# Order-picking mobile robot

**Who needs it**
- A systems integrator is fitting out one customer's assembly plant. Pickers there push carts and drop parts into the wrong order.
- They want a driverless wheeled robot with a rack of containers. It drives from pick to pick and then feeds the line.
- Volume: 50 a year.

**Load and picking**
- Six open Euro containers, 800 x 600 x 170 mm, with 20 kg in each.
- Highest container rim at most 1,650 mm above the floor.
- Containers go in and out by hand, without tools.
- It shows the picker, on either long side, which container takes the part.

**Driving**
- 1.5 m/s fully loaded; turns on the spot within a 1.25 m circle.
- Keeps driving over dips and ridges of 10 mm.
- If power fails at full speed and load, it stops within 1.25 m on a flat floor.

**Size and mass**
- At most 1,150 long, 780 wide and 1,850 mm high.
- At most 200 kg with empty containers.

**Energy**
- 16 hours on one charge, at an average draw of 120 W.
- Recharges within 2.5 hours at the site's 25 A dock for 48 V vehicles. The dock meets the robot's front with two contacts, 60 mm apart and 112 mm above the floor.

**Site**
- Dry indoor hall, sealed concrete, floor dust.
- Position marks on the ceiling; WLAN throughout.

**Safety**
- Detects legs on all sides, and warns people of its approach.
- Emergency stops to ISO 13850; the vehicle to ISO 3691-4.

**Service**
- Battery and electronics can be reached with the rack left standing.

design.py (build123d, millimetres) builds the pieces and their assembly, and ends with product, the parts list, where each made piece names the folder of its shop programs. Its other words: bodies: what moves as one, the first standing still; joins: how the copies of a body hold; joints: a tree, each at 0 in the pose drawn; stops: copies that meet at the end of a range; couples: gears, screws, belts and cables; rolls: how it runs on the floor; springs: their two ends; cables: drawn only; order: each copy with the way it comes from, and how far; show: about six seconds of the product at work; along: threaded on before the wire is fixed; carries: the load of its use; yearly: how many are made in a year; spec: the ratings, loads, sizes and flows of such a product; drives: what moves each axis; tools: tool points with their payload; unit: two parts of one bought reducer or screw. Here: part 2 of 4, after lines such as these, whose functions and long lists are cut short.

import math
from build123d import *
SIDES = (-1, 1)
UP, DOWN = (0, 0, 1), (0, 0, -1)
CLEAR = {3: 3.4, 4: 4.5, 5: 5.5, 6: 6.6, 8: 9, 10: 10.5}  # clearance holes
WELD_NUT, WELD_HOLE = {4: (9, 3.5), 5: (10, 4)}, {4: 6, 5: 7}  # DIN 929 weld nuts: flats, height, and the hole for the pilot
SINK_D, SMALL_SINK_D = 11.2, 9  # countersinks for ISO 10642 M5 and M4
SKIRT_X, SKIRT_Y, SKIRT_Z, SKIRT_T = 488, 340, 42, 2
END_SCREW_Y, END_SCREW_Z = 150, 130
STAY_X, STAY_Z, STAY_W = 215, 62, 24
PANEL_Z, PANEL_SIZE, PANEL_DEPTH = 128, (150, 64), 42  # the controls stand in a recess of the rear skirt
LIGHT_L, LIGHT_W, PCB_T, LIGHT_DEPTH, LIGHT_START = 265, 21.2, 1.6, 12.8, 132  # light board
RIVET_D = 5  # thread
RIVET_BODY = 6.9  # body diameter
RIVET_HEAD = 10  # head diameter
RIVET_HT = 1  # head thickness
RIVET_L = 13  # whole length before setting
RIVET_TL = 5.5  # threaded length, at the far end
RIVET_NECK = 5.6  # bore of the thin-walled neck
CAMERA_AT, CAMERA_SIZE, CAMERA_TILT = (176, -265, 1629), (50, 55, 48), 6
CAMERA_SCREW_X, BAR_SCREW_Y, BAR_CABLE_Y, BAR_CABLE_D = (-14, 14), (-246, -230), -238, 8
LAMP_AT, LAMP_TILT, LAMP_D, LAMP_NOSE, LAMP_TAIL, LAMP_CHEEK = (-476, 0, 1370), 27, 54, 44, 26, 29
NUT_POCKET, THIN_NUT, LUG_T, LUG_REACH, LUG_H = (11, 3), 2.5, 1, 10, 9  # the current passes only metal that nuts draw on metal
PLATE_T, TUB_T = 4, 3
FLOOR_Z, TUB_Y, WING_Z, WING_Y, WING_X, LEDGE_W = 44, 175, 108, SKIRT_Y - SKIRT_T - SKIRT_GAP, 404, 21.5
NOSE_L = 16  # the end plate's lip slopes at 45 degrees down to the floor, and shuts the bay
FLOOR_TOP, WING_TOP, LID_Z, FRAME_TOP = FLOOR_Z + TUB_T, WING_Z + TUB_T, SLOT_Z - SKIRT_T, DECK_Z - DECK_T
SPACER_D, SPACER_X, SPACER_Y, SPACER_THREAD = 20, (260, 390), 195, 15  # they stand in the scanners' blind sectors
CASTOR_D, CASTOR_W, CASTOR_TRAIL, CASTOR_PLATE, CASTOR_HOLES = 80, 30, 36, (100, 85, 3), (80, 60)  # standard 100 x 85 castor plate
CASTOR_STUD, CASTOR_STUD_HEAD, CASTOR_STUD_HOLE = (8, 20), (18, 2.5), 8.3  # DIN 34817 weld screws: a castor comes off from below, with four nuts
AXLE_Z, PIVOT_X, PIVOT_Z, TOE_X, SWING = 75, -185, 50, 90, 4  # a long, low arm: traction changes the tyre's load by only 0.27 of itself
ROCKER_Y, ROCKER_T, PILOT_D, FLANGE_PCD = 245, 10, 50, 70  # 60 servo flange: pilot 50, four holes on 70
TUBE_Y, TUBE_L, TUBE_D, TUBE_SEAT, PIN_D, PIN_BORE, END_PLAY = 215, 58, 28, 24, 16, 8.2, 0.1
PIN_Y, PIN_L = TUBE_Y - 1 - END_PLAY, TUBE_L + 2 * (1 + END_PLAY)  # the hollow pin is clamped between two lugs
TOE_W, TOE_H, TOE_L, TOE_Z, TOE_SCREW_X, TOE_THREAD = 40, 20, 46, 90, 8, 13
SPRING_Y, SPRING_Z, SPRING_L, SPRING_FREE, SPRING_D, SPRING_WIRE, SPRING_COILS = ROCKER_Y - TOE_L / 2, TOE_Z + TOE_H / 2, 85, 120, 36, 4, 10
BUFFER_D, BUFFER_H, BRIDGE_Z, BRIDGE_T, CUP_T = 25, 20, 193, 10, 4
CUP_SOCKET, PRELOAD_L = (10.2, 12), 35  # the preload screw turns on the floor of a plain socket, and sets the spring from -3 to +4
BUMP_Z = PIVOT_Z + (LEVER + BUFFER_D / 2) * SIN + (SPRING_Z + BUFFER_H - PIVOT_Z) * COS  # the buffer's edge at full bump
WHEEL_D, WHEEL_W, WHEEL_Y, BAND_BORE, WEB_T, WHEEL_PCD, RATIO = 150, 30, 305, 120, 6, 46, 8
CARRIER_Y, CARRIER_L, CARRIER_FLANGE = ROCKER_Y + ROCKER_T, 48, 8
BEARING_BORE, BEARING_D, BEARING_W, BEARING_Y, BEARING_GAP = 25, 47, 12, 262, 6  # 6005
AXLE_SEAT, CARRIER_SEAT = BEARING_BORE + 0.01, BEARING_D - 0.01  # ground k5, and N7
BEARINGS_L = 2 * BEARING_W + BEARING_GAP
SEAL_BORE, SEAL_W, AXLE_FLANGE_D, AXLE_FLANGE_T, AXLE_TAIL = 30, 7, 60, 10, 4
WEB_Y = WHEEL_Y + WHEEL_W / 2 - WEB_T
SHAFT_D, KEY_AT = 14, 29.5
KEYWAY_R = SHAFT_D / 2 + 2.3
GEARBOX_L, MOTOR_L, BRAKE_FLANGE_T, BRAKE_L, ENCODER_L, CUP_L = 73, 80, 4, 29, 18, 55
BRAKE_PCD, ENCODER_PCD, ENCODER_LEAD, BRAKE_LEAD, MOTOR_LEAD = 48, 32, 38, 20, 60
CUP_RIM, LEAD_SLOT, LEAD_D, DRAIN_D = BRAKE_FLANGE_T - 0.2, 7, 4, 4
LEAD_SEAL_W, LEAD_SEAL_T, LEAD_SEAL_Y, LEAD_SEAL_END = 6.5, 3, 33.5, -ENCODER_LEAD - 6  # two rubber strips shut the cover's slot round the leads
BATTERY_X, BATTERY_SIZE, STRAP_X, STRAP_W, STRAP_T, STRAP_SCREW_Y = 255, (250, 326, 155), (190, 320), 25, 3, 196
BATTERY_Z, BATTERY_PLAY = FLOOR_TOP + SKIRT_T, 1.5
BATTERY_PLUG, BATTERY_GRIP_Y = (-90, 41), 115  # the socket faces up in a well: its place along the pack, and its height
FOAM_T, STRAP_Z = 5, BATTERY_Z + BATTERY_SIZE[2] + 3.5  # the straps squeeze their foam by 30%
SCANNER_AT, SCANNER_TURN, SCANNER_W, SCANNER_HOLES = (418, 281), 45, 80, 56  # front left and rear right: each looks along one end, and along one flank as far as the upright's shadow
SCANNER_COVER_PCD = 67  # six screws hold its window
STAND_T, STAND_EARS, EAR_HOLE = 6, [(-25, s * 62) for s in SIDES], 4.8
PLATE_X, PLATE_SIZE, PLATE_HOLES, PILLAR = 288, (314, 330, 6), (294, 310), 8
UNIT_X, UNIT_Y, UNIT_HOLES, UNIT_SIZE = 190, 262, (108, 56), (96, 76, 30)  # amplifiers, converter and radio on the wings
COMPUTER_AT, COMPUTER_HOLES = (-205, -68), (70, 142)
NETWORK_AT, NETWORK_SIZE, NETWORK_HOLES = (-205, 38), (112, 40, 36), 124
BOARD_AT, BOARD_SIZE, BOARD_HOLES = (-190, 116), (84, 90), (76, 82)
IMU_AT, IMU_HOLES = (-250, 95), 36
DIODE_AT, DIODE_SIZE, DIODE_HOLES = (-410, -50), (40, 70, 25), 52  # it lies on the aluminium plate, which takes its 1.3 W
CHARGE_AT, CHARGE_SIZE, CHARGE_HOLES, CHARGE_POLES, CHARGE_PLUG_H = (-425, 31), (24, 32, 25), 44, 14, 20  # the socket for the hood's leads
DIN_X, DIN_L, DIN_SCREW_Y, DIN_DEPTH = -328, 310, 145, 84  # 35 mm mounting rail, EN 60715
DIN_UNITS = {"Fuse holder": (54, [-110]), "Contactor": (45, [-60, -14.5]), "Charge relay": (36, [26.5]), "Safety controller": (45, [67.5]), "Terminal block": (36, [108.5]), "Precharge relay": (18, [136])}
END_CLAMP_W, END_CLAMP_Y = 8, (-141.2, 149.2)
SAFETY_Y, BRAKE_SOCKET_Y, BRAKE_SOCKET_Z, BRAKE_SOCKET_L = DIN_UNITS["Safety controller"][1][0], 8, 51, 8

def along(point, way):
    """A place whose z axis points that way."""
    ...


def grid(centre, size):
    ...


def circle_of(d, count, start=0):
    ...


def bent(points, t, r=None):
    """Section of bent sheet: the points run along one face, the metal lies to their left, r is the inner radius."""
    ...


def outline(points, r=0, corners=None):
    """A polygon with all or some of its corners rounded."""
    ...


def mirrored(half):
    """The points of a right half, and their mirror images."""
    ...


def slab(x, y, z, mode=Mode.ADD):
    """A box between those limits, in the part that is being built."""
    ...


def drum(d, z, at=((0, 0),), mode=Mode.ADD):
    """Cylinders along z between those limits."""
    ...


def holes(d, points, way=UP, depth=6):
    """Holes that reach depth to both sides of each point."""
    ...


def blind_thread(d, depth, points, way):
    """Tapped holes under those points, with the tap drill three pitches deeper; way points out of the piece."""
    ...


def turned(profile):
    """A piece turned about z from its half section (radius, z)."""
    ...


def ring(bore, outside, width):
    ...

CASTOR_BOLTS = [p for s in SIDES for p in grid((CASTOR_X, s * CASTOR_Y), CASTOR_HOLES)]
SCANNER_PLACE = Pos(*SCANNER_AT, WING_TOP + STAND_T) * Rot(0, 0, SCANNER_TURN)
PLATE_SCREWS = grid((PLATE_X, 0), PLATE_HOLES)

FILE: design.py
def make_end_plate():
    with BuildPart() as plate:
        extrude(Plane.XZ * bent([(0, LID_Z), (0, FLOOR_TOP + NOSE_L), (-NOSE_L, FLOOR_TOP)], TUB_T), TUB_Y + 5, both=True)
        notch = mirrored([(PANEL_SIZE[0] / 2 + 7, LID_Z), (PANEL_SIZE[0] / 2 + 7, PANEL_Z - PANEL_SIZE[1] / 2 - 6)])  # for the control recess, or the charge terminals
        extrude(Plane.YZ * outline(notch, 6, notch[1:3]), TUB_T, (1, 0, 0), mode=Mode.SUBTRACT)
        holes(WELD_HOLE[5], [(0, s * END_SCREW_Y, END_SCREW_Z) for s in SIDES], (1, 0, 0))
    return plate.part


def make_skirt_stay():
    with BuildPart() as stay:
        extrude(Plane.YZ * bent([(0, FLOOR_Z + 2), (0, WING_Z), (-30, WING_Z)], TUB_T), STAY_W / 2, both=True)
        holes(WELD_HOLE[5], [(0, 0, STAY_Z)], (0, 1, 0))
    return stay.part


def make_battery_tray():
    with BuildPart() as tray:
        x = BATTERY_SIZE[0] / 2 + SKIRT_T + BATTERY_PLAY
        extrude(Plane.XZ * bent([(-x, 25), (-x, 0), (x, 0), (x, 25)], SKIRT_T), 140, both=True)
    return tray.part


def make_battery_strap():
    y, top = BATTERY_SIZE[1] / 2 + BATTERY_PLAY, STRAP_Z
    with BuildPart() as strap:
        half = [(y, top), (y, WING_TOP), (STRAP_SCREW_Y + 12, WING_TOP)]
        extrude(Plane.YZ * bent([(-a, b) for a, b in half[::-1]] + half, STRAP_T), STRAP_W / 2, both=True)
        holes(CLEAR[5], [(0, s * STRAP_SCREW_Y, WING_TOP) for s in SIDES])
    return strap.part


def make_strap_foam():
    """Drawn before it is squeezed."""
    with BuildPart() as foam:
        slab((-STRAP_W / 2, STRAP_W / 2), (-150, 150), (-FOAM_T, 0))
    return foam.part


def make_scanner_stand():
    """A plate on the wing, under the scanner's foot at z = 0; a castor stud's head stands in its large hole."""
    castor_bolt = (SCANNER_PLACE.inverse() * Pos(*max(CASTOR_BOLTS), WING_TOP)).position
    with BuildPart() as stand:
        with BuildSketch():
            RectangleRounded(SCANNER_W, SCANNER_W, 8)
            SlotCenterPoint((STAND_EARS[0][0], 0), STAND_EARS[0], 14)
        extrude(amount=-STAND_T)
        holes(CASTOR_STUD_HEAD[0] + 2, [castor_bolt], depth=STAND_T)
        holes(EAR_HOLE, STAND_EARS, depth=STAND_T)
        with Locations(*[along((*p, -STAND_T), DOWN) for p in grid((0, 0), (SCANNER_HOLES, SCANNER_HOLES))]):
            CounterSinkHole(CLEAR[4] / 2, SMALL_SINK_D / 2, counter_sink_angle=90)
    return stand.part


def make_deck_spacer():
    with BuildPart() as spacer:
        drum(SPACER_D, (WING_TOP, FRAME_TOP))
        blind_thread(5, SPACER_THREAD, [(0, 0, FRAME_TOP)], UP)
        blind_thread(5, SPACER_THREAD, [(0, 0, WING_TOP)], DOWN)
    return spacer.part


COMPUTER_SCREWS, BOARD_SCREWS = grid(COMPUTER_AT, COMPUTER_HOLES), grid(BOARD_AT, BOARD_HOLES)
IMU_SCREWS, DIN_SCREWS = [(IMU_AT[0], IMU_AT[1] + s * IMU_HOLES / 2) for s in SIDES], [(DIN_X, s * DIN_SCREW_Y) for s in SIDES]
NETWORK_SCREWS, DIODE_SCREWS = [(NETWORK_AT[0] + e * NETWORK_HOLES / 2, NETWORK_AT[1]) for e in SIDES], [(DIODE_AT[0] + e * DIODE_HOLES / 2, DIODE_AT[1]) for e in SIDES]
MODULE_SCREWS = COMPUTER_SCREWS + IMU_SCREWS + NETWORK_SCREWS + DIODE_SCREWS + [(CHARGE_AT[0], CHARGE_AT[1] + s * CHARGE_HOLES / 2) for s in SIDES]


def make_electronics_plate():
    with BuildPart() as plate:
        with BuildSketch():
            with Locations((-PLATE_X, 0)):
                RectangleRounded(*PLATE_SIZE[:2], 8)
        extrude(amount=-PLATE_SIZE[2])
        holes(CLEAR[4], [(-x, y) for x, y in PLATE_SCREWS])
        holes(4, MODULE_SCREWS + DIN_SCREWS)
        holes(3, BOARD_SCREWS)
    return plate.part


def make_control_board():
    with BuildPart() as board:
        with BuildSketch():
            Rectangle(*BOARD_SIZE)
            with GridLocations(*BOARD_HOLES, 2, 2):
                Circle(1.6, mode=Mode.SUBTRACT)
        extrude(amount=PCB_T)
    return board.part


# ---------------------------------------------------------------- suspension and wheel carrier
FLANGE_HOLES, WHEEL_HOLES = circle_of(FLANGE_PCD, 4, 45), circle_of(WHEEL_PCD, 6, 30)
BRAKE_HOLES, CUP_HOLES, ENCODER_HOLES = circle_of(BRAKE_PCD, 3), circle_of(BRAKE_PCD, 3, 60), circle_of(ENCODER_PCD, 2, 30)
TOE_HOLES = [(TOE_X + e * TOE_SCREW_X, TOE_Z - AXLE_Z) for e in SIDES]


def make_rocker():
    """About the axle; its y is the height."""
    eye, drop = 20, PIVOT_Z - AXLE_Z
    nose, toe, belly = PIVOT_X - eye, TOE_X + TOE_W / 2, eye - drop
    with BuildPart() as rocker:
        plan = [(nose, -belly), (35, -belly), (60, 2), (toe, 2), (toe, 28), (35, belly), (-32, belly), (-110, 3), (nose, drop + eye)]
        extrude(outline(plan, 10), ROCKER_T, UP)
        for d, points in ((PILOT_D, [(0, 0)]), (TUBE_SEAT, [(PIVOT_X, drop)]), (CLEAR[5], FLANGE_HOLES), (CLEAR[6], TOE_HOLES)):
            holes(d, points, depth=ROCKER_T)
    return rocker.part


def pivot_tube_profile():
    bore, seat, out, step = BUSH_OD / 2, TUBE_SEAT / 2 - 0.025, TUBE_D / 2, ROCKER_Y - TUBE_Y
    return [(bore, 0), (out, 0), (out, step), (seat, step), (seat, TUBE_L - 0.5), (seat - 0.5, TUBE_L), (bore, TUBE_L)]


def make_pivot_tube():
    return turned(pivot_tube_profile())


def pivot_pin_profile():
    bore, body = PIN_BORE / 2, PIN_D / 2 - 0.02
    return [(bore, 0), (body - 0.5, 0), (body, 0.5), (body, PIN_L - 0.5), (body - 0.5, PIN_L), (bore, PIN_L)]


def make_pivot_pin():
    return turned(pivot_pin_profile())


def make_toe_block():
    """z = 0 lies against the rocker; y is up."""
    with BuildPart() as block:
        slab((-TOE_W / 2, TOE_W / 2), (-TOE_H / 2, TOE_H / 2), (-TOE_L, 0))
        blind_thread(6, TOE_THREAD, [(e * TOE_SCREW_X, 0, 0) for e in SIDES], UP)
        holes(6, [(0, 0, -TOE_L / 2)], (0, 1, 0), TOE_H)
    return block.part


def spring_cup_profile():
    """z = 0 is the spring's seat; the spigot centres the spring and meets the buffer."""
    tip, stem, guide, rim = BUMP_Z - SPRING_Z - SPRING_L, 10, SPRING_D / 2 - SPRING_WIRE - 1, SPRING_D / 2 + 1
    return [(0, tip), (stem - 1, tip), (stem, tip + 1), (stem, -10), (guide, -7), (guide, 0), (rim, 0), (rim, CUP_T), (0, CUP_T)]


def make_spring_cup():
    with BuildPart() as cup:
        add(turned(spring_cup_profile()))
        drum(CUP_SOCKET[0], (CUP_T - CUP_SOCKET[1], CUP_T), mode=Mode.SUBTRACT)
    return cup.part


def make_suspension_spring():
    with BuildPart() as spring:
        drum(SPRING_D, (0, SPRING_L))
        drum(SPRING_D - 2 * SPRING_WIRE, (0, SPRING_L), mode=Mode.SUBTRACT)
    return spring.part


SEAT_Z = BEARING_Y - CARRIER_Y  # the bearings' shoulder in the carrier
BORE_SLOT, SHAFT_SLOT = 1.85, 1.3  # circlip grooves, DIN 472 47 and DIN 471 25


def carrier_outside():
    spigot = PILOT_D / 2 - 0.02
    return [(spigot - 0.5, -5), (spigot, -4.5), (spigot, 0), (41, 0), (41, CARRIER_FLANGE), (29, CARRIER_FLANGE), (29, CARRIER_L - 0.5), (28.5, CARRIER_L)]


def carrier_inside():
    return [(BEARING_D / 2 + 0.8, CARRIER_L), (CARRIER_SEAT / 2, CARRIER_L - 0.8), (CARRIER_SEAT / 2, SEAT_Z), (20.5, SEAT_Z), (20.5, -5)]


def make_bearing_carrier():
    with BuildPart() as carrier:
        add(turned(carrier_outside() + carrier_inside()))
        drum(BORE_CLIP_GROOVE, (SEAT_Z + BEARINGS_L, SEAT_Z + BEARINGS_L + BORE_SLOT), mode=Mode.SUBTRACT)
        holes(CLEAR[5], FLANGE_HOLES, depth=CARRIER_FLANGE)
    return carrier.part


OUTER_SPACER, INNER_SPACER = (41, BEARING_D - 0.2), (BEARING_BORE + 0.2, 30)  # as wide as each other, so that the balls bear no pressing force


def make_outer_spacer():
    return ring(*OUTER_SPACER, BEARING_GAP)


def make_inner_spacer():
    return ring(*INNER_SPACER, BEARING_GAP)


AXLE_FACE, AXLE_END, AXLE_RECESS = WEB_Y - BEARING_Y, WEB_Y - BEARING_Y + 5, (20, 26)


def axle_outside():
    """z = 0 is the inner bearing's inner face."""
    seat, land, flange, back = AXLE_SEAT / 2, SEAL_BORE / 2, AXLE_FLANGE_D / 2, AXLE_FACE - AXLE_FLANGE_T
    return [(seat - 0.5, -AXLE_TAIL), (seat, 0.5 - AXLE_TAIL), (seat, BEARINGS_L), (land - 0.5, BEARINGS_L), (land, BEARINGS_L + 1.5), (land, back),
            (flange, back), (flange, AXLE_FACE), (land - 0.02, AXLE_FACE), (land - 0.02, AXLE_END - 0.5), (land - 0.52, AXLE_END)]


def make_axle():
    with BuildPart() as axle:
        add(turned([(0, -AXLE_TAIL), *axle_outside(), (0, AXLE_END)]))
        with BuildSketch(Plane.XY.offset(-SHAFT_SLOT)):
            Circle(AXLE_SEAT / 2)
            Circle(AXLE_CLIP_GROOVE / 2, mode=Mode.SUBTRACT)
        extrude(amount=SHAFT_SLOT, mode=Mode.SUBTRACT)
        drum(SHAFT_D, (-AXLE_TAIL, AXLE_END), mode=Mode.SUBTRACT)
        drum(AXLE_RECESS[0], (AXLE_END - AXLE_RECESS[1], AXLE_END), mode=Mode.SUBTRACT)
        slab((0, KEYWAY_R), (-AXLE_KEY_B / 2, AXLE_KEY_B / 2), (-AXLE_TAIL, AXLE_END), Mode.SUBTRACT)  # keyway, DIN 6885
        drum(6, (AXLE_FACE - AXLE_FLANGE_T, AXLE_FACE), WHEEL_HOLES, Mode.SUBTRACT)
    return axle.part


def wheel_hub_profile():
    """z = 0 lies on the axle's flange. The rim is 0.24 over the band's bore."""
    rim, back = BAND_BORE / 2 + 0.12, WEB_T - WHEEL_W
    return [(SEAL_BORE / 2, WEB_T), (SEAL_BORE / 2, 0.5), (SEAL_BORE / 2 + 0.5, 0), (rim - 7, 0), (rim - 7, back), (rim - 1, back), (rim, back + 1), (rim, WEB_T)]


def make_wheel_hub():
    with BuildPart() as hub:
        add(turned(wheel_hub_profile()))
        holes(CLEAR[6], WHEEL_HOLES, depth=WEB_T)
    return hub.part


def make_brake_cover():
    """z = 0 is the brake's friction face, and y is up."""
    grip, wall = LEAD_SEAL_T / 2 - 0.15, 2
    with BuildPart() as cover:
        drum(64, (-CUP_L, CUP_RIM))
        chamfer(cover.edges().group_by(Axis.Z)[0], 1)
        slab((-LEAD_SEAL_W - wall, LEAD_SEAL_W + wall), (0, LEAD_SEAL_Y + grip + wall), (LEAD_SEAL_END - wall, CUP_RIM))
        drum(59, (2.5 - CUP_L, CUP_RIM), mode=Mode.SUBTRACT)
        with BuildSketch(Plane.XY.offset(2.5 - CUP_L)):
            with PolarLocations(BRAKE_PCD / 2 + 1.5, 3, 60):
                SlotOverall(11, 8)
        extrude(amount=CUP_L - 2.5 - BRAKE_L)
        holes(CLEAR[3], CUP_HOLES, depth=CUP_L)
        with BuildSketch(Plane.XZ):  # open to the rim, so that the cover slides on along both leads
            SlotCenterToCenter(2 * ENCODER_LEAD, LEAD_SLOT, rotation=90)
        extrude(amount=-LEAD_SEAL_Y - grip - wall, mode=Mode.SUBTRACT)
        slab((-LEAD_SEAL_W, LEAD_SEAL_W), (LEAD_SEAL_Y - grip, LEAD_SEAL_Y + grip), (LEAD_SEAL_END, CUP_RIM), Mode.SUBTRACT)  # groove for the lead seals
        holes(DRAIN_D, [(0, -31, -DRAIN_D)], (0, 1, 0))
    return cover.part


def make_lead_seal():
    """One of a pair, drawn before the cover's groove squeezes it by a tenth. Its x lies along the axle, and the leads at y = 0."""
    with BuildPart() as seal:
        slab((LEAD_SEAL_END, CUP_RIM), (0, LEAD_SEAL_W), (-LEAD_SEAL_T / 2, LEAD_SEAL_T / 2))
        holes(LEAD_D, [(-BRAKE_LEAD, 0), (-ENCODER_LEAD, 0)])
    return seal.part


# ---------------------------------------------------------------- bought units of the drive
AXLE_CLIP_T = 1.2  # ring thickness
AXLE_CLIP_LUG = 4.4  # height of the lugs, across the ring
AXLE_CLIP_B = 3  # ring's width opposite the gap
AXLE_CLIP_HOLE = 2  # plier holes
AXLE_CLIP_WIDE = 4  # width of a lug, along the ring
AXLE_CLIP_GROOVE = 23.9  # groove diameter
AXLE_CLIP_GAP = 4.2  # gap between the lugs, fitted


def make_axle_clip_ring():
    inner = AXLE_CLIP_GROOVE / 2  # it sits on the groove's floor
    across = AXLE_CLIP_GAP / 2 + AXLE_CLIP_WIDE / 2  # from the middle to a plier hole
    with BuildPart() as ring:
        with BuildSketch() as flat:
            with Locations((0, 0.2 * AXLE_CLIP_B)):
                Circle(inner + 0.8 * AXLE_CLIP_B)  # off centre: the ring thins towards its lugs
            with Locations((-across, -0.6 * inner), (across, -0.6 * inner)):
                Rectangle(AXLE_CLIP_WIDE, inner + AXLE_CLIP_LUG, align=(Align.CENTER, Align.MAX))
            Circle(inner + AXLE_CLIP_LUG, mode=Mode.INTERSECT)
            Circle(inner, mode=Mode.SUBTRACT)
            Rectangle(AXLE_CLIP_GAP, inner + 2 * AXLE_CLIP_LUG, align=(Align.CENTER, Align.MAX), mode=Mode.SUBTRACT)
            fillet(flat.vertices(), 0.15 * AXLE_CLIP_B)
            down = math.sqrt((inner + AXLE_CLIP_LUG - AXLE_CLIP_HOLE) ** 2 - across**2)
            with Locations((-across, -down), (across, -down)):
                Circle(AXLE_CLIP_HOLE / 2, mode=Mode.SUBTRACT)  # for the pliers
        extrude(amount=AXLE_CLIP_T)
    return ring.part


BORE_CLIP_T = 1.75  # ring thickness
BORE_CLIP_LUG = 6.4  # height of the lugs, across the ring
BORE_CLIP_B = 4.4  # ring's width opposite the gap
BORE_CLIP_HOLE = 2.5  # plier holes
BORE_CLIP_GROOVE = 49.5  # groove diameter
BORE_CLIP_GAP = 7.3  # gap between the lugs, fitted


def make_bore_clip_ring():
    outer = BORE_CLIP_GROOVE / 2  # it presses on the groove's floor
    reach, across = outer - BORE_CLIP_LUG + BORE_CLIP_HOLE, BORE_CLIP_GAP / 2 + BORE_CLIP_HOLE  # a plier hole from the middle of the ring, and of the gap
    turn = math.asin(across / reach)
    with BuildPart() as ring:
        with BuildSketch() as flat:
            Circle(outer + BORE_CLIP_B)
            with Locations((0, -0.2 * BORE_CLIP_B)):
                Circle(outer - 0.8 * BORE_CLIP_B, mode=Mode.SUBTRACT)  # off centre: the ring thins towards its lugs
            with Locations(Location((0, 0, 0), (0, 0, math.degrees(turn)))):
                with Locations((-BORE_CLIP_GAP / 4, -outer)):
                    Rectangle(2 * BORE_CLIP_HOLE + BORE_CLIP_GAP / 2, 2 * BORE_CLIP_LUG)
            mirror(about=Plane.YZ)
            Circle(outer, mode=Mode.INTERSECT)
            Rectangle(BORE_CLIP_GAP, 2 * outer, align=(Align.CENTER, Align.MAX), mode=Mode.SUBTRACT)
            fillet(flat.vertices(), 0.2 * BORE_CLIP_B)
            with Locations(*[(side * across, -reach * math.cos(turn)) for side in (-1, 1)]):
                Circle(BORE_CLIP_HOLE / 2, mode=Mode.SUBTRACT)  # for the pliers
        extrude(amount=BORE_CLIP_T)
    return ring.part


BUSH_BORE = 16  # shaft diameter
BUSH_OD = 18  # housing bore
BUSH_L = 12  # length in all, flange included
BUSH_FLANGE = 24  # flange diameter
BUSH_WALL = 1.0  # wall and flange thickness
BUSH_CH = 0.6  # length of the 20 degree lead-in outside


def make_bush_bush():
    lead = BUSH_CH * math.tan(math.radians(20))
    with BuildPart() as bush:
        with Locations((0, 0, BUSH_WALL - BUSH_L)):
            Cylinder(BUSH_OD / 2, BUSH_L, align=(Align.CENTER, Align.CENTER, Align.MIN))
        chamfer(bush.edges().filter_by(GeomType.CIRCLE).sort_by(Axis.Z)[0], BUSH_CH, lead, reference=bush.faces().filter_by(GeomType.CYLINDER)[0])
        Cylinder(BUSH_FLANGE / 2, BUSH_WALL, align=(Align.CENTER, Align.CENTER, Align.MIN))
        Cylinder(BUSH_BORE / 2, 3 * BUSH_L, mode=Mode.SUBTRACT)
        fillet(bush.edges().filter_by(GeomType.CIRCLE).group_by(Axis.Z)[-1].sort_by(SortBy.RADIUS)[0], 0.9 * BUSH_WALL)  # the bend
        with Locations((0, -BUSH_FLANGE / 2, 0)):
            Box(0.1 + 0.008 * BUSH_OD, BUSH_FLANGE, 3 * BUSH_L, mode=Mode.SUBTRACT)  # the joint
    return bush.part


LIP_SEAL_D = 30  # shaft diameter
LIP_SEAL_OD = 47  # outer diameter, of the housing's bore
LIP_SEAL_W = 7  # width
LIP_SEAL_DUST = 0  # dust lips: 0 for type A, 1 for type AS


def make_lip_seal_seal():
    r, h, w = LIP_SEAL_D / 2, (LIP_SEAL_OD - LIP_SEAL_D) / 2, LIP_SEAL_W  # h is the room between shaft and housing
    ring = [(0.93, 0), (1, 0.1), (1, 0.9), (0.93, 1), (0.76, 1), (0.72, 0.95), (0.72, 0.28)]
    # the lip touches the shaft at 0.72 of the width: steep (45 deg) on the oil side, shallow (25 deg) on the air side
    lip = [(0.3, 0.28), (0.25, 0.42), (0.3, 0.56), (0.3, 0.76), (0.36, 0.8), (0.36, 0.88), (0.3, 0.95), (0.23, 0.95), (0, 0.72), (0.205, 0.28), (0.22, 0)]
    with BuildPart() as seal:
        with BuildSketch(Plane.XZ):
            with BuildLine():
                Polyline(*[(r + a * h, b * w) for a, b in ring], *[(r + a * w, b * w) for a, b in lip], close=True)
            make_face()
            with Locations((r + 0.34 * w, 0.66 * w)):
                Circle(0.07 * w)  # the garter spring, in its groove, a little to the air side of the edge
            if LIP_SEAL_DUST:
                with BuildLine():
                    Polyline(*[(r + a * w, b * w) for a, b in [(0.25, 0.02), (0.25, 0.2), (0, 0.1), (0, 0.04)]], close=True)
                make_face()
        revolve(axis=Axis.Z)
    return seal.part


def make_tyre():
    r, half = WHEEL_D / 2, WHEEL_W / 2
    with BuildPart() as tyre:
        tread = [(r, 1 - half), (r, half - 1)]
        revolve(Plane.XZ * outline([(BAND_BORE / 2, -half), (r - 11, -half), *tread, (r - 11, half), (BAND_BORE / 2, half)], 3, tread), Axis.Z)
    return tyre.part


def make_buffer():
    return turned([(0, -18), (3, -18), (3, 0), (BUFFER_D / 2, 0), (BUFFER_D / 2, BUFFER_H), (0, BUFFER_H)])


AXLE_KEY_B = 5  # width
AXLE_KEY_H = 5  # height
AXLE_KEY_L = 25  # length over the round ends
AXLE_KEY_CHAMFER = 0.3  # chamfer of the long edges
KEY_SEAT = Plane((SHAFT_D / 2 - 3, 0, KEY_AT), (0, 0, 1), (1, 0, 0))  # floor of the keyway in the gearbox's shaft


def make_axle_key_key():
    with BuildPart() as key:
        with BuildSketch():
            SlotOverall(AXLE_KEY_L, AXLE_KEY_B)
        extrude(amount=AXLE_KEY_H)
        chamfer(key.faces().sort_by(Axis.Z)[0].edges() + key.faces().sort_by(Axis.Z)[-1].edges(), AXLE_KEY_CHAMFER)
    return key.part


def make_gearbox_housing():
    """z = 0 is its output flange."""
    with BuildPart() as housing:
        for size, low, high in ((62, -10, 0), (60, -GEARBOX_L, -45)):
            with BuildSketch(Plane.XY.offset(low)):
                RectangleRounded(size, size, 4)
            extrude(amount=high - low)
        drum(60, (-45, -10))
        drum(PILOT_D - 0.03, (0, 3))
        for d, z in ((20.1, (-14, 3)), (46, (-42, -14)), (8.1, (-45, -42)), (40, (-GEARBOX_L, -45)), (PILOT_D, (-GEARBOX_L, 3.5 - GEARBOX_L))):
            drum(d, z, mode=Mode.SUBTRACT)
        drum(5, (-10, 0), FLANGE_HOLES, Mode.SUBTRACT)
        drum(5, (-GEARBOX_L, 15 - GEARBOX_L), FLANGE_HOLES, Mode.SUBTRACT)
    return housing.part


def make_gearbox_output():
    """Planet carrier with three planets and the keyed shaft."""
    with BuildPart() as output:
        for d, z in ((SHAFT_D - 0.02, (3, 45)), (20, (-14.1, 3)), (44, (-22, -14.1))):
            drum(d, z)
        drum(19, (-38, -22), circle_of(26.4, 3))
        with BuildSketch(KEY_SEAT):
            SlotOverall(AXLE_KEY_L, AXLE_KEY_B)
        extrude(amount=AXLE_KEY_H, mode=Mode.SUBTRACT)
    return output.part


def make_gearbox_input():
    """Sun shaft with the clamp hub for the motor."""
    with BuildPart() as sun:
        for d, z in ((7, (-39, -22.5)), (8, (-45.1, -39)), (32, (-68, -45.1))):
            drum(d, z)
        drum(SHAFT_D, (-68, -47.5), mode=Mode.SUBTRACT)
    return sun.part


def make_motor_case():
    """z = 0 is its flange."""
    with BuildPart() as case:
        with BuildSketch():
            RectangleRounded(60, 60, 4)
        extrude(amount=-MOTOR_L)
        with BuildSketch(Plane.XY.offset(-8)):
            with PolarLocations(40, 4, 45):
                RectangleRounded(20, 20, 4)
        extrude(amount=-MOTOR_L, mode=Mode.SUBTRACT)
        drum(PILOT_D - 0.03, (0, 3))
        slab((-9, 9), (30, 43), (-MOTOR_LEAD - 9, 9 - MOTOR_LEAD))  # power socket
        for d, z in ((15.2, (-1, 3)), (35, (-14, -1)), (54, (-67, -14)), (22, (-78, -67)), (8.2, (-MOTOR_L, -78))):
            drum(d, z, mode=Mode.SUBTRACT)
        drum(CLEAR[5], (-8, 0), FLANGE_HOLES, Mode.SUBTRACT)
        drum(3, (-MOTOR_L, 8 - MOTOR_L), BRAKE_HOLES, Mode.SUBTRACT)
    return case.part


def make_motor_stator():
    return turned([(15, -62), (17, -62), (17, -66), (25, -66), (25, -62), (27, -62), (27, -19), (25, -19), (25, -15), (17, -15), (17, -19), (15, -19)])


def make_motor_rotor():
    end = -MOTOR_L - BRAKE_FLANGE_T - BRAKE_L - ENCODER_L + 3
    with BuildPart() as rotor:
        for d, z in ((SHAFT_D, (3, 25)), (14.95, (-12.1, 3)), (19, (-19, -12.1)), (29, (-62, -19)), (11, (-70.9, -62)), (7.95, (end, -70.9))):
            drum(d, z)
        slab((3.25, 5), (-4, 4), (end, -MOTOR_L), Mode.SUBTRACT)  # flat for brake and encoder
    return rotor.part


def flatted_bore(low, high):
    with BuildSketch(Plane.XY.offset(low), mode=Mode.PRIVATE) as bore:
        Circle(4)
        with Locations((5.28, 0)):
            Rectangle(4, 10, mode=Mode.SUBTRACT)
    extrude(bore.sketch, high - low, UP, mode=Mode.SUBTRACT)


def make_brake_body():
    with BuildPart() as body:
        drum(56, (-BRAKE_L, -8.15))  # coil
        drum(55, (-8, -5.05))  # armature
        drum(5.5, (-8.15, 0), BRAKE_HOLES)
        drum(16, (-BRAKE_L, 0), mode=Mode.SUBTRACT)
        drum(3.2, (-BRAKE_L, 0), BRAKE_HOLES, Mode.SUBTRACT)
        drum(3, (-BRAKE_L, 11 - BRAKE_L), CUP_HOLES + ENCODER_HOLES, Mode.SUBTRACT)
    return body.part


def make_brake_flange():
    """The disc's hardened counter face; the brake's screws clamp it on the motor's back."""
    with BuildPart() as flange:
        drum(56, (0, BRAKE_FLANGE_T))
        holes(20, [(0, 0)])
        holes(3.2, BRAKE_HOLES)
    return flange.part


def make_brake_disc():
    with BuildPart() as disc:
        drum(41, (-5, -0.05))
        drum(14, (-10, -5))
        flatted_bore(-10, 0)
    return disc.part

def make_encoder_head():
    """z = 0 lies on the brake's back."""
    with BuildPart() as head:
        drum(38, (-ENCODER_L, 0))
        drum(26, (2 - ENCODER_L, -2), mode=Mode.SUBTRACT)
        drum(9, (-2, 0), mode=Mode.SUBTRACT)
        drum(3.2, (-ENCODER_L, 0), ENCODER_HOLES, Mode.SUBTRACT)
    return head.part


def make_encoder_disc():
    with BuildPart() as disc:
        drum(13, (2.2 - ENCODER_L, -2.2))
        drum(25, (-8, -7))
        flatted_bore(-ENCODER_L, 0)
    return disc.part


CASTOR_AXLE = (CASTOR_TRAIL, 0, CASTOR_D / 2 - WING_Z)


def make_castor_plate():
    length, width, t = CASTOR_PLATE
    with BuildPart() as plate:
        with BuildSketch():
            RectangleRounded(length, width, 7.5)
            with GridLocations(*CASTOR_HOLES, 2, 2):
                Circle(CLEAR[8] / 2, mode=Mode.SUBTRACT)
        extrude(amount=-t)
        add(turned([(0, -t), (23, -t), (29.5, -7.8), (6, -7.8), (6, -15.7), (9, -15.7), (6, -18.7), (0, -18.7)]))  # upper race and king pin
    return plate.part


def make_castor_fork():
    with BuildPart() as fork:
        side = [(-30, -13), (30, -13), (CASTOR_TRAIL + 14, CASTOR_AXLE[2] - 13), (CASTOR_TRAIL - 9, CASTOR_AXLE[2] - 13), (-30, -24)]
        extrude(Plane.YZ * bent([(22.5, -90), (22.5, -13), (-22.5, -13), (-22.5, -90)], 2.5, 3.75), CASTOR_D, both=True)
        extrude(Plane.XZ * outline(side, 11, side[2:4]), CASTOR_D, both=True, mode=Mode.INTERSECT)
        add(turned([(0, -13), (32, -13), (29.5, -8), (0, -8)]))  # lower race
        holes(12.2, [(0, 0, -12)])
        with Locations(along(CASTOR_AXLE, (0, 1, 0))):
            Cylinder(5, 61)
        for s in SIDES:  # bolt head and nut
            with BuildSketch(Plane(Vector(CASTOR_AXLE) + Vector(0, s * 22.5, 0), (1, 0, 0), (0, s, 0))):
                RegularPolygon(8, 6, major_radius=False)
            extrude(amount=6.5)
    return fork.part


def make_castor_wheel():
    r, half = CASTOR_D / 2, CASTOR_W / 2
    side = [(5.1, 19.8), (11, 19.8), (11, 6), (r - 13, 6), (r - 11, half), (r, half)]
    with BuildPart() as wheel:
        revolve(Plane.XZ * outline(side + [(a, -b) for a, b in side[::-1]], 5, [(r, half), (r, -half)]), Axis.Z)
    return wheel.part


# ---------------------------------------------------------------- bought electrics
def make_battery():
    length, width, height = BATTERY_SIZE
    with BuildPart() as battery:
        Box(length, width, height, align=(Align.CENTER, Align.CENTER, Align.MIN))
        fillet(battery.edges(), 4)
        x, top = BATTERY_PLUG
        slab((-length / 2, x + 25), (-55, 55), (top - 15, height), Mode.SUBTRACT)  # the plug is drawn upward out of this well
        slab((x - 10, x + 10), (-35, 35), (top - 15, top))  # power and data socket
        for y in (-BATTERY_GRIP_Y, BATTERY_GRIP_Y):  # two sunk handles
            slab((-50, 50), (y - 35, y + 35), (height - 45, height), Mode.SUBTRACT)
            with Locations(along((0, y, height - 9), (1, 0, 0))):
                Cylinder(8, 100)
    return battery.part


SCANNER_SOCKETS = [(-SCANNER_W / 2 - 8, s * 18, 22) for s in SIDES]  # network; supply and safety outputs


def make_scanner_body():
    """It looks toward +x"""
    with BuildPart() as body:
        with BuildSketch():
            RectangleRounded(SCANNER_W, SCANNER_W, 8)
        extrude(amount=47)
        drum(74, (47, 54))
        drum(74, (84, 94))
        slab((-36, -28), (-12, 12), (54, 84))  # the blind sector
        drum(5, (54, 56), circle_of(SCANNER_COVER_PCD, 6, 30))  # screw heads
        drum(2, (55, 56), circle_of(SCANNER_COVER_PCD, 6, 30), Mode.SUBTRACT)
        with Locations(*[along(p, (1, 0, 0)) for p in SCANNER_SOCKETS]):
            Cylinder(7, 8, align=(Align.CENTER, Align.CENTER, Align.MIN))
        drum(4, (0, 10), grid((0, 0), (SCANNER_HOLES, SCANNER_HOLES)), Mode.SUBTRACT)
    return body.part


def make_scanner_window():
    with BuildPart() as window:
        add(turned([(0, 54), (29, 54), (34, 84), (0, 84)]))
        slab((-40, -28), (-12, 12), (54, 84), Mode.SUBTRACT)
    return window.part


def boxed_unit(size, screws, ears, fins=0):
    """A housing on a base plate with four holes"""
    length, width, height = size
    with BuildPart() as unit:
        with BuildSketch():
            RectangleRounded(*ears, 3)
            with GridLocations(*screws, 2, 2):
                Circle(CLEAR[4] / 2, mode=Mode.SUBTRACT)
        extrude(amount=3)
        with BuildSketch(Plane.XY.offset(3)):
            RectangleRounded(length, width, 2)
        extrude(amount=height - 3)
        if fins:
            with BuildSketch(Plane.XY.offset(height)):
                with GridLocations(0, width / (fins + 1), 1, fins):
                    Rectangle(length, 5)
            extrude(amount=-6, mode=Mode.SUBTRACT)
    return unit.part


UNIT_SOCKET_Y, UNIT_SOCKET_Z = UNIT_SIZE[1] / 2 + 6, 16


def wing_unit(fins):
    """With a row of sockets toward -y."""
    with BuildPart() as unit:
        add(boxed_unit(UNIT_SIZE, UNIT_HOLES, (UNIT_HOLES[0] + 12, UNIT_SIZE[1]), fins))
        for x in (-40, -24, -8, 8, 24, 40):
            slab((x - 5.5, x + 5.5), (-UNIT_SOCKET_Y, -UNIT_SIZE[1] / 2), (UNIT_SOCKET_Z - 6, UNIT_SOCKET_Z + 6))
    return unit.part


AERIAL_D, AERIAL_H, AERIAL_THREAD, SERVICE_THREAD, PANEL_STUD, PANEL_NUT = 25, 100, 12, 16, 10, 4


def make_aerial():
    with BuildPart() as aerial:
        drum(AERIAL_D, (0, AERIAL_H))
        fillet(aerial.edges().group_by(Axis.Z)[-1], 8)
        drum(AERIAL_THREAD, (-PANEL_STUD, 0))
    return aerial.part


def make_service_socket():
    """M12, T-coded, IEC 61076-2-111"""
    with BuildPart() as socket:
        with BuildSketch():
            RegularPolygon(10, 6, major_radius=False)
        extrude(amount=4)
        drum(15, (4, 14))
        drum(SERVICE_THREAD, (-PANEL_STUD, 0))
        drum(11, (6, 14), mode=Mode.SUBTRACT)
        drum(8, (6, 13))
        drum(1.6, (6, 13), circle_of(4.6, 4, 45), Mode.SUBTRACT)
    return socket.part


def make_panel_nut(d):
    """Behind a wall of 2"""
    with BuildPart() as nut:
        with BuildSketch(Plane.XY.offset(-2)):
            RegularPolygon(d / 2 + 2, 6, major_radius=False)
            Circle(d / 2, mode=Mode.SUBTRACT)
        extrude(amount=-PANEL_NUT)
    return nut.part


SOCKET_PITCH, SOCKET_SIZE = (18, 30), (13, 14, 14)  # on computer and network switch


def make_computer():
    with BuildPart() as computer:
        add(boxed_unit((100, 128, 48), COMPUTER_HOLES, (100, COMPUTER_HOLES[1] + 12), 11))
        with Locations((0, 0, 48)):  # supply, four network ports, RS-232, two CAN and two USB
            with GridLocations(*SOCKET_PITCH, 5, 2):
                Box(*SOCKET_SIZE)
    return computer.part


def eared_unit(size, pitch):
    """A housing with an ear at each end of x"""
    length, width, height = size
    with BuildPart() as unit:
        with BuildSketch():
            RectangleRounded(pitch + 12, width, 3)
            with GridLocations(pitch, 0, 2, 1):
                Circle(CLEAR[4] / 2, mode=Mode.SUBTRACT)
        extrude(amount=3)
        with BuildSketch(Plane.XY.offset(3)):
            RectangleRounded(length, width, 2)
        extrude(amount=height - 3)
    return unit.part


def make_network_switch():
    with BuildPart() as switch:
        add(eared_unit(NETWORK_SIZE, NETWORK_HOLES))
        with Locations((0, 0, NETWORK_SIZE[2])):  # supply and five ports
            with GridLocations(*SOCKET_PITCH, 6, 1):
                Box(*SOCKET_SIZE)
    return switch.part


def make_charge_diode():
    with BuildPart() as diode:
        add(eared_unit(DIODE_SIZE, DIODE_HOLES))
        drum(8, (DIODE_SIZE[2] - 4, DIODE_SIZE[2]), [(0, s * (DIODE_SIZE[1] / 2 - 8)) for s in SIDES], Mode.SUBTRACT)  # screw terminals
    return diode.part


def charge_nose(play):
    """The plug's nose in plan: one cut corner keys it."""
    x, y = CHARGE_SIZE[1] / 2 - 3 + play, CHARGE_SIZE[0] / 2 - 4 + play
    return outline([(-x, -y), (x, -y), (x, y - 4), (x - 4, y), (-x, y)])


def make_charge_socket():
    """Its x lies across the robot, and its mouth faces up."""
    width, length, height = CHARGE_SIZE
    with BuildPart() as socket:
        add(eared_unit((length, width, height), CHARGE_HOLES))
        extrude(Pos(0, 0, height) * charge_nose(0.1), 12, DOWN, mode=Mode.SUBTRACT)
    return socket.part


def make_charge_plug():
    width, length, height = CHARGE_SIZE
    with BuildPart() as plug:
        with BuildSketch(Plane.XY.offset(height)):
            RectangleRounded(length, width, 2)
        extrude(amount=CHARGE_PLUG_H)
        extrude(Pos(0, 0, height) * charge_nose(0), 11, DOWN)
    return plug.part


def make_imu():
    with BuildPart() as imu:
        slab((-12, 12), (-IMU_HOLES / 2 - 6, IMU_HOLES / 2 + 6), (0, 3))
        slab((-12, 12), (-12, 12), (3, 14))
        holes(CLEAR[4], [(0, s * IMU_HOLES / 2) for s in SIDES])
    return imu.part


def make_din_rail():
    with BuildPart() as rail:
        section = mirrored([(13.5, 0), (13.5, 6.5), (17.5, 6.5), (17.5, 7.5), (12.5, 7.5), (12.5, 1)])
        extrude(Plane.XZ * outline(section), DIN_L / 2, both=True)
        holes(5.2, [(0, s * DIN_SCREW_Y) for s in SIDES])
    return rail.part


DIN_CLIP = [(17.5, 7.5), (17.5, 6.5), (16, 6.5), (16, 4)]


def make_end_clamp():
    with BuildPart() as clamp:
        extrude(Plane.XZ * outline(mirrored([*DIN_CLIP, (22, 4), (22, 30)])), END_CLAMP_W / 2, both=True)
    return clamp.part


def make_din_unit(width):
    """Switchgear with its clip round the rail and terminals at both ends"""
    x = DIN_DEPTH / 2
    with BuildPart() as unit:
        half = [*DIN_CLIP, (x, 4), (x, 80), (24, 80), (24, 90)]
        extrude(Plane.XZ * outline(mirrored(half)), width / 2, both=True)
        drum(6, (76, 80), [(e * 33, (k - 1) * width / 3) for e in SIDES for k in range(3)], Mode.SUBTRACT)
    return unit.part


def make_safety_controller():
    """Each brake has a socket of its own, and their coding ribs differ"""
    x = DIN_DEPTH / 2
    with BuildPart() as controller:
        add(make_din_unit(DIN_UNITS["Safety controller"][0]))
        for s in SIDES:
            y = s * BRAKE_SOCKET_Y
            slab((x, x + BRAKE_SOCKET_L), (y - 6, y + 6), (BRAKE_SOCKET_Z - 5, BRAKE_SOCKET_Z + 5))
            slab((x, x + BRAKE_SOCKET_L), (y + 2 * s, y + 4 * s), (BRAKE_SOCKET_Z + 5, BRAKE_SOCKET_Z + 7))
    return controller.part


RESET_BARREL = 16  # barrel thread, major diameter
RESET_HEAD = 18  # head diameter
RESET_HEAD_H = 2  # head height
RESET_BUTTON = 12  # button diameter
RESET_RAISE = 0.3  # how far the button stands above the head
RESET_TRAVEL = 2.5  # button travel
RESET_THREAD_L = 15  # threaded length behind the panel's front
RESET_DEPTH = 26  # depth behind the panel's front, without the tabs
RESET_TABS = [[-4, 0], [0, 0], [4, 0], [0, -4], [0, 4]]  # tabs' places, x and y
RESET_TAB_L = 7  # tab length
RESET_NUT = 18  # nut across flats
RESET_PANEL = 2  # panel thickness for which the nut is drawn
RESET_RING = [14.4]  # diameter of the light ring, on lit sizes


def make_reset_body():
    with BuildPart() as body:
        with Locations((0, 0, RESET_HEAD_H / 2)):
            Cylinder(RESET_HEAD / 2, RESET_HEAD_H)
        chamfer(body.edges().sort_by(Axis.Z)[-1], 0.8)
        with Locations((0, 0, -RESET_THREAD_L / 2)):
            Cylinder(RESET_BARREL / 2, RESET_THREAD_L)
        with Locations((0, 0, -RESET_DEPTH / 2)):
            Cylinder(RESET_BARREL / 2 - 1, RESET_DEPTH)  # plastic switch block
        with Locations(*[(x, y, -RESET_DEPTH - RESET_TAB_L / 2) for x, y in RESET_TABS]):
            Box(0.5, 2.2 if RESET_BARREL < 14 else 2.8, RESET_TAB_L)
        with Locations(*[Location((x, y, -RESET_DEPTH - RESET_TAB_L + 2), (0, 90, 0)) for x, y in RESET_TABS]):
            Cylinder(0.6, 1, mode=Mode.SUBTRACT)
        for ring in RESET_RING:  # light ring round the button
            with Locations((0, 0, RESET_HEAD_H)):
                Cylinder(ring / 2, 0.5, mode=Mode.SUBTRACT)
        with Locations((0, 0, RESET_HEAD_H - 2.6 - RESET_TRAVEL)):
            Cylinder(RESET_BUTTON / 2 + 0.1, 9, align=(Align.CENTER, Align.CENTER, Align.MIN), mode=Mode.SUBTRACT)
    return body.part


def make_reset_button():
    with BuildPart() as button:
        with Locations((0, 0, RESET_HEAD_H - 2.5)):
            Cylinder(RESET_BUTTON / 2, 2.5 + RESET_RAISE, align=(Align.CENTER, Align.CENTER, Align.MIN))
        fillet(button.edges().sort_by(Axis.Z)[-1], 0.25)
    return button.part


def make_reset_nut():
    with BuildPart() as nut:
        with BuildSketch(Plane.XY.offset(-RESET_PANEL)):
            RegularPolygon(RESET_NUT / 2, 6, major_radius=False)
            Circle(RESET_BARREL / 2 + 0.04, mode=Mode.SUBTRACT)
        extrude(amount=-3)
    return nut.part


STOP_D = 16  # threaded body in the hole
STOP_COLLAR = 20  # collar diameter
STOP_COLLAR_H = 5  # collar height
STOP_HEAD = 30  # mushroom head diameter
STOP_HEAD_H = 14  # head height
STOP_RISE = 27  # head's top above the panel, without a key
STOP_TRAVEL = 4  # travel to the latch
STOP_KEY_D = 0  # lock barrel in the head, 0 for twist release
STOP_PANEL = 2  # panel thickness that it is drawn for
STOP_MAX_PANEL = 3.5  # thickest panel
STOP_NUT = 20  # fixing ring diameter
STOP_NUT_H = 4  # fixing ring height
STOP_DEEP = 28  # depth behind the panel's front, without solder tabs
STOP_BLOCK_W = 8.8  # width of one contact block
STOP_BLOCK_L = 17.8  # length of the contact blocks
STOP_BLOCKS = 2  # contact blocks side by side
STOP_SCREW = 0  # head of a terminal screw, turned from behind (0: solder tabs)
STOP_TERM_W = 2.8  # solder tab's width (0: screw terminals)
STOP_TERM_T = 0.5  # solder tab's thickness
STOP_TERM_L = 6  # solder tab's length


def make_stop_body():
    with BuildPart() as body:
        Cylinder(STOP_COLLAR / 2, STOP_COLLAR_H, align=(Align.CENTER, Align.CENTER, Align.MIN))
        fillet(body.edges().group_by(Axis.Z)[-1], 1.2)
        Cylinder(STOP_D / 2, STOP_MAX_PANEL + STOP_NUT_H + 2, rotation=(180, 0, 0), align=(Align.CENTER, Align.CENTER, Align.MIN))
        with Locations((0, 0, STOP_COLLAR_H)):
            Cylinder(0.41 * STOP_D + 0.15, 2 * STOP_TRAVEL + 2, mode=Mode.SUBTRACT)  # the head's stem slides here
    return body.part


def make_stop_head():
    with BuildPart() as head:
        with Locations((0, 0, STOP_RISE - STOP_HEAD_H / 2)):
            Cylinder(STOP_HEAD / 2, STOP_HEAD_H)
        fillet(head.edges().group_by(Axis.Z)[-1], 0.5 * STOP_HEAD_H)
        fillet(head.edges().group_by(Axis.Z)[0], 1.5)
        with Locations((0, 0, STOP_COLLAR_H - 0.8)):
            Cylinder(0.41 * STOP_D, STOP_RISE - STOP_COLLAR_H - 2, align=(Align.CENTER, Align.CENTER, Align.MIN))
        if STOP_KEY_D:
            with Locations((0, 0, STOP_RISE - 1)):
                Cylinder(STOP_KEY_D / 2, 5, align=(Align.CENTER, Align.CENTER, Align.MIN))
            with Locations((0, 0, STOP_RISE + 4)):
                Box(2, 0.55 * STOP_KEY_D, 6, mode=Mode.SUBTRACT)  # keyway
        else:
            with BuildSketch(Plane.XY.offset(STOP_RISE)):  # arrows that show the way to turn
                for a in (0, 120, 240):
                    SlotArc(CenterArc((0, 0), 0.19 * STOP_HEAD, a, 60), 0.035 * STOP_HEAD)
                    with Locations(Location((0.19 * STOP_HEAD * math.cos(math.radians(a)), 0.19 * STOP_HEAD * math.sin(math.radians(a)), 0), (0, 0, a + 30))):
                        RegularPolygon(0.07 * STOP_HEAD, 3)
            extrude(amount=-0.7, mode=Mode.SUBTRACT)
    return head.part


def make_stop_nut():
    with BuildPart() as nut:
        with Locations((0, 0, -STOP_PANEL - STOP_NUT_H / 2)):
            Cylinder(STOP_NUT / 2, STOP_NUT_H)
            with PolarLocations(STOP_NUT / 2, 12):
                Cylinder(0.05 * STOP_NUT, STOP_NUT_H, mode=Mode.SUBTRACT)
            Cylinder(STOP_D / 2, STOP_NUT_H, mode=Mode.SUBTRACT)
    return nut.part


def make_stop_contacts():
    top = -STOP_MAX_PANEL - STOP_NUT_H - 2
    with BuildPart() as contacts:
        with Locations((0, 0, top - 3)):
            Box(STOP_COLLAR, STOP_COLLAR, 6)  # coupling on the body's end
        fillet(contacts.edges().filter_by(Axis.Z), 2)
        with Locations((0, 0, (top - 6 - STOP_DEEP) / 2)):
            with GridLocations(STOP_BLOCK_W, 0, STOP_BLOCKS, 1):
                Box(STOP_BLOCK_W - 0.3, STOP_BLOCK_L, STOP_DEEP + top - 6)
        if STOP_SCREW:
            with GridLocations(STOP_BLOCK_W, STOP_BLOCK_L, STOP_BLOCKS, 2):
                with Locations((0, 0, 8 - STOP_DEEP)):
                    Box(4.5, 12, 4.5, mode=Mode.SUBTRACT)  # the wire goes in at the block's end
            with GridLocations(STOP_BLOCK_W, STOP_BLOCK_L - 10, STOP_BLOCKS, 2):
                with Locations((0, 0, -STOP_DEEP)):
                    Cylinder(STOP_SCREW / 2 + 0.5, 6, mode=Mode.SUBTRACT)
                with Locations((0, 0, 2.2 - STOP_DEEP)):
                    Cylinder(STOP_SCREW / 2, 2.4)  # terminal screw, sunk
                with Locations((0, 0, 1 - STOP_DEEP)):
                    Box(STOP_SCREW, 1, 1.6, mode=Mode.SUBTRACT)
        else:
            with Locations((0, 0, -STOP_DEEP - STOP_TERM_L / 2)):
                with GridLocations(STOP_BLOCK_W, STOP_BLOCK_L - 1.6 * STOP_TERM_W, STOP_BLOCKS, 2):
                    Box(STOP_TERM_W, STOP_TERM_T, STOP_TERM_L)
    return contacts.part


KEY_SWITCH_BEZEL = 30  # bezel diameter
KEY_SWITCH_RIM = 9  # bezel height above the panel
KEY_SWITCH_FACE = 19  # diameter of the turning part in the bezel
KEY_SWITCH_TALL = 42  # highest point above the panel
KEY_SWITCH_DRAWN = 45  # pointer as drawn, left of upright
KEY_SWITCH_PANEL = 2  # panel thickness that the nut is drawn for
KEY_SWITCH_BLOCKS = 2  # contact blocks, side by side
KEY_SWITCH_DEPTH = 45  # depth behind the panel's front, without wires


def make_key_switch_head():
    with BuildPart() as head:
        with Locations((0, 0, KEY_SWITCH_RIM / 2)):
            Cylinder(KEY_SWITCH_BEZEL / 2, KEY_SWITCH_RIM)
        chamfer(head.edges().group_by(Axis.Z)[-1], 1.5)
        with Locations((0, 0, -8)):
            Cylinder(11, 16)  # M22 barrel through the panel
        with Locations((0, 11.5, -0.4 * KEY_SWITCH_PANEL)):
            Box(3, 2.4, 0.8 * KEY_SWITCH_PANEL)  # lug that sits in the hole's notch
        with Locations((0, 0, KEY_SWITCH_RIM / 2 + 1)):
            Cylinder(KEY_SWITCH_FACE / 2 + 0.15, KEY_SWITCH_RIM - 2, mode=Mode.SUBTRACT)  # pocket for the turning part
        with Locations((0, 0, -9)):
            Cylinder(8, 14, mode=Mode.SUBTRACT)
    return head.part


def make_key_switch_nut():
    with BuildPart() as nut:
        with Locations((0, 0, -KEY_SWITCH_PANEL - 2.5)):
            Cylinder(14.3, 5)
            Cylinder(11, 5, mode=Mode.SUBTRACT)
            with PolarLocations(14.6, 12):
                Cylinder(1.2, 5, mode=Mode.SUBTRACT)  # grips for the ring spanner
    return nut.part


def make_key_switch_lock():
    with BuildPart() as lock:
        with Locations((0, 0, KEY_SWITCH_RIM / 2 + 1.75)):
            Cylinder(KEY_SWITCH_FACE / 2, KEY_SWITCH_RIM - 0.5)
        chamfer(lock.edges().group_by(Axis.Z)[-1], 0.6)
        with Locations((0, 0, (KEY_SWITCH_RIM + KEY_SWITCH_TALL) / 2 - 6)):
            Box(2, 8, KEY_SWITCH_TALL - KEY_SWITCH_RIM - 12)  # the key's blade
        with BuildSketch(Plane.YZ):
            with Locations((0, KEY_SWITCH_TALL - 10)):
                RectangleRounded(24, 20, 7)
            with Locations((0, KEY_SWITCH_TALL - 5)):
                Circle(2.5, mode=Mode.SUBTRACT)  # for a key ring
        extrude(amount=1, both=True)
    return lock.part.rotate(Axis.Z, KEY_SWITCH_DRAWN)


def make_key_switch_contacts():
    deep = KEY_SWITCH_DEPTH - 20
    with BuildPart() as block:
        with Locations((0, 0, -16)):
            Box(30, 34, 8)  # carrier, clamped on the barrel
        with Locations((0, 0, -14)):
            Cylinder(11.05, 4, mode=Mode.SUBTRACT)
        with Locations((0, 0, -20 - deep / 2)):
            with GridLocations(20, 1, KEY_SWITCH_BLOCKS, 1):
                Box(9.8, 40, deep)
        with Locations((0, 0, -KEY_SWITCH_DEPTH)):
            with GridLocations(20, 30, KEY_SWITCH_BLOCKS, 2):
                Cylinder(3.3, 8, mode=Mode.SUBTRACT)
        with Locations((0, 0, -KEY_SWITCH_DEPTH + 3)):
            with GridLocations(20, 30, KEY_SWITCH_BLOCKS, 2):
                Cylinder(2.9, 2)  # terminal screws
                with Locations((0, 0, -1)):
                    Box(5, 0.8, 1.2, mode=Mode.SUBTRACT)
        with Locations((0, 0, -KEY_SWITCH_DEPTH + 8)):
            with GridLocations(20, 40, KEY_SWITCH_BLOCKS, 2):
                Box(5, 8, 4, mode=Mode.SUBTRACT)  # wire entries
    return block.part


RELEASE_REACH = 14  # handle's length from the axis to its pointer end
RELEASE_FACE = 23  # diameter of the turning part in the bezel
RELEASE_TALL = 25  # highest point above the panel


def make_release_head():
    """The selector is of the key switch's family, and has the same nut and contacts."""
    with BuildPart() as head:
        add(make_key_switch_head())
        drum(RELEASE_FACE + 0.3, (2, KEY_SWITCH_RIM), mode=Mode.SUBTRACT)  # pocket for the turning part
    return head.part


def make_release_handle():
    with BuildPart() as handle:
        drum(RELEASE_FACE, (2, KEY_SWITCH_RIM + 0.5))
        with BuildSketch(Plane.XY.offset(KEY_SWITCH_RIM + 0.3)):
            with Locations((0, (RELEASE_REACH - 13) / 2)):
                RectangleRounded(8, RELEASE_REACH + 13, 3.5)
        extrude(amount=RELEASE_TALL - KEY_SWITCH_RIM - 0.3, taper=3)
        fillet(handle.edges().group_by(Axis.Z)[-1], 0.8)
        with Locations((0, RELEASE_REACH / 2 + 1, RELEASE_TALL)):
            Box(1.6, RELEASE_REACH - 5, 1, mode=Mode.SUBTRACT)  # pointer line
    return handle.part.rotate(Axis.Z, KEY_SWITCH_DRAWN)


def make_camera():
    """Its side lies on the bracket at y = 0. The lens looks up, past the arch, and finds the robot's place by the ceiling."""
    length, width, height = CAMERA_SIZE
    with BuildPart() as camera:
        slab((-length / 2, length / 2), (-width, 0), (-height / 2, height / 2))
        fillet(camera.edges(), 5)
        drum(38, (-height / 2 - 7, -height / 2), [(0, -width / 2)])
        drum(30, (height / 2 - 3, height / 2), [(0, -width / 2)], Mode.SUBTRACT)  # the lens is sunk in the top
        drum(18, (height / 2 - 3, height / 2 - 1), [(0, -width / 2)])
        slab((-length / 2, 1 - length / 2), (8 - width, -22), (-12, 16), Mode.SUBTRACT)  # status window
        holes(4, [(x, 0, 0) for x in CAMERA_SCREW_X], (0, 1, 0), 9)
    return camera.part


def make_lamp_body():
    """It shines along z; the pivots lie on y."""
    r = LAMP_D / 2
    with BuildPart() as lamp:
        add(turned([(0, -LAMP_TAIL), (r - 9, -LAMP_TAIL), (r - 3, 8 - LAMP_TAIL), (r - 3, 14), (r, 20), (r, LAMP_NOSE), (r - 4, LAMP_NOSE), (r - 4, LAMP_NOSE - 4), (0, LAMP_NOSE - 4)]))
        with BuildSketch(Plane.XY.offset(8 - LAMP_TAIL)):  # cooling fins
            with PolarLocations(r - 2.5, 12, 15):
                Rectangle(3, 2.5)
        extrude(amount=LAMP_TAIL + 12)
        with Locations(along((0, 0, 0), (0, 1, 0))):
            Cylinder(7, 2 * LAMP_CHEEK)
        holes(5, [(0, s * LAMP_CHEEK, 0) for s in SIDES], (0, 1, 0), 11)
    return lamp.part


def make_lamp_lens():
    r = LAMP_D / 2 - 4
    with BuildPart() as lens:
        with BuildSketch(Plane.XZ):
            with BuildLine():
                Polyline((0, LAMP_NOSE + 3), (0, LAMP_NOSE - 4), (r, LAMP_NOSE - 4), (r, LAMP_NOSE - 2))
                TangentArc((0, LAMP_NOSE + 3), (r, LAMP_NOSE - 2), tangent=(1, 0))
            make_face()
        revolve(axis=Axis.Z)
    return lens.part


# ---------------------------------------------------------------- fasteners
CAP_HEAD, BUTTON_HEAD = {3: 5.5, 4: 7, 5: 8.5, 6: 10, 8: 13, 10: 16}, {4: (7.6, 2.2), 5: (9.5, 2.75), 6: (10.5, 3.3), 8: (14, 4.4)}
KEY_SIZE = {"ISO4762": {3: 2.5, 4: 3, 5: 4, 6: 5, 8: 6, 10: 8}, "ISO7380": {4: 2.5, 5: 3, 6: 4, 8: 5}, "ISO10642": {4: 2.5, 5: 3}, "ISO4026": {10: 5}}
NUT_SIZE = {"ISO7040 M5": (8, 4.7, 6.2), "ISO7040 M8": (13, 6.8, 9.2), "ISO7040 M10": (16, 8.4, 11.4), "ISO4035 M5": (8, THIN_NUT, THIN_NUT), "ISO4035 M10": (16, 5, 5)}


def make_screw(name):
    """An ISO screw by its name: the head bears on z = 0, and the shank points down."""
    standard, size = name.split(" M")
    d, length = map(int, size.split("x"))
    r, tip = d / 2, min(0.12 * d, 0.6)
    if standard == "ISO4762":
        head = [(r, 0), (CAP_HEAD[d] / 2, 0), (CAP_HEAD[d] / 2, 0.9 * d), (0.45 * CAP_HEAD[d], d)]
    elif standard == "ISO7380":
        rim, high = BUTTON_HEAD[d][0] / 2, BUTTON_HEAD[d][1]
        head = [(r, 0), (rim, 0), (rim, 0.15 * high), (0.88 * rim, 0.45 * high), (0.66 * rim, 0.78 * high), (0.4 * rim, high)]
    else:
        head = [(r, -0.62 * d), (1.12 * d, 0)] if standard == "ISO10642" else [(r, 0)]
    with BuildPart() as screw:
        add(turned([(0, -length), (r - tip, -length), (r, tip - length), *head, (0, head[-1][1])]))
        with BuildSketch(Plane.XY.offset(head[-1][1])):
            RegularPolygon(KEY_SIZE[standard][d] / 2, 6, major_radius=False)
        extrude(amount=-0.38 * d, mode=Mode.SUBTRACT)
    return screw.part


def make_nut(name):
    flats, body, height = NUT_SIZE[name]
    with BuildPart() as nut:
        with BuildSketch():
            RegularPolygon(flats / 2, 6, major_radius=False)
        extrude(amount=body)
        if height > body:
            drum(0.9 * flats, (body, height))
        drum(int(name.split("M")[-1]), (0, height), mode=Mode.SUBTRACT)
    return nut.part


def make_rivet_nut():
    with BuildPart() as nut:
        Cylinder(RIVET_HEAD / 2, RIVET_HT, align=(Align.CENTER, Align.CENTER, Align.MIN))
        Cylinder(RIVET_BODY / 2, RIVET_L - RIVET_HT, align=(Align.CENTER, Align.CENTER, Align.MAX))
        chamfer(nut.faces().sort_by(Axis.Z)[0].edges(), 0.4)
        with Locations((0, 0, (RIVET_HT - RIVET_L) / 2 - 0.3)):
            with PolarLocations(RIVET_BODY / 2, 24):  # straight knurl
                Box(0.3, 0.06 * RIVET_BODY, RIVET_L - RIVET_HT - 0.6, mode=Mode.SUBTRACT)
        Cylinder(RIVET_D / 2, 3 * RIVET_L, mode=Mode.SUBTRACT)
        with Locations((0, 0, RIVET_HT - RIVET_L + RIVET_TL)):  # the neck that folds
            Cylinder(RIVET_NECK / 2, RIVET_L, align=(Align.CENTER, Align.CENTER, Align.MIN), mode=Mode.SUBTRACT)
    return nut.part
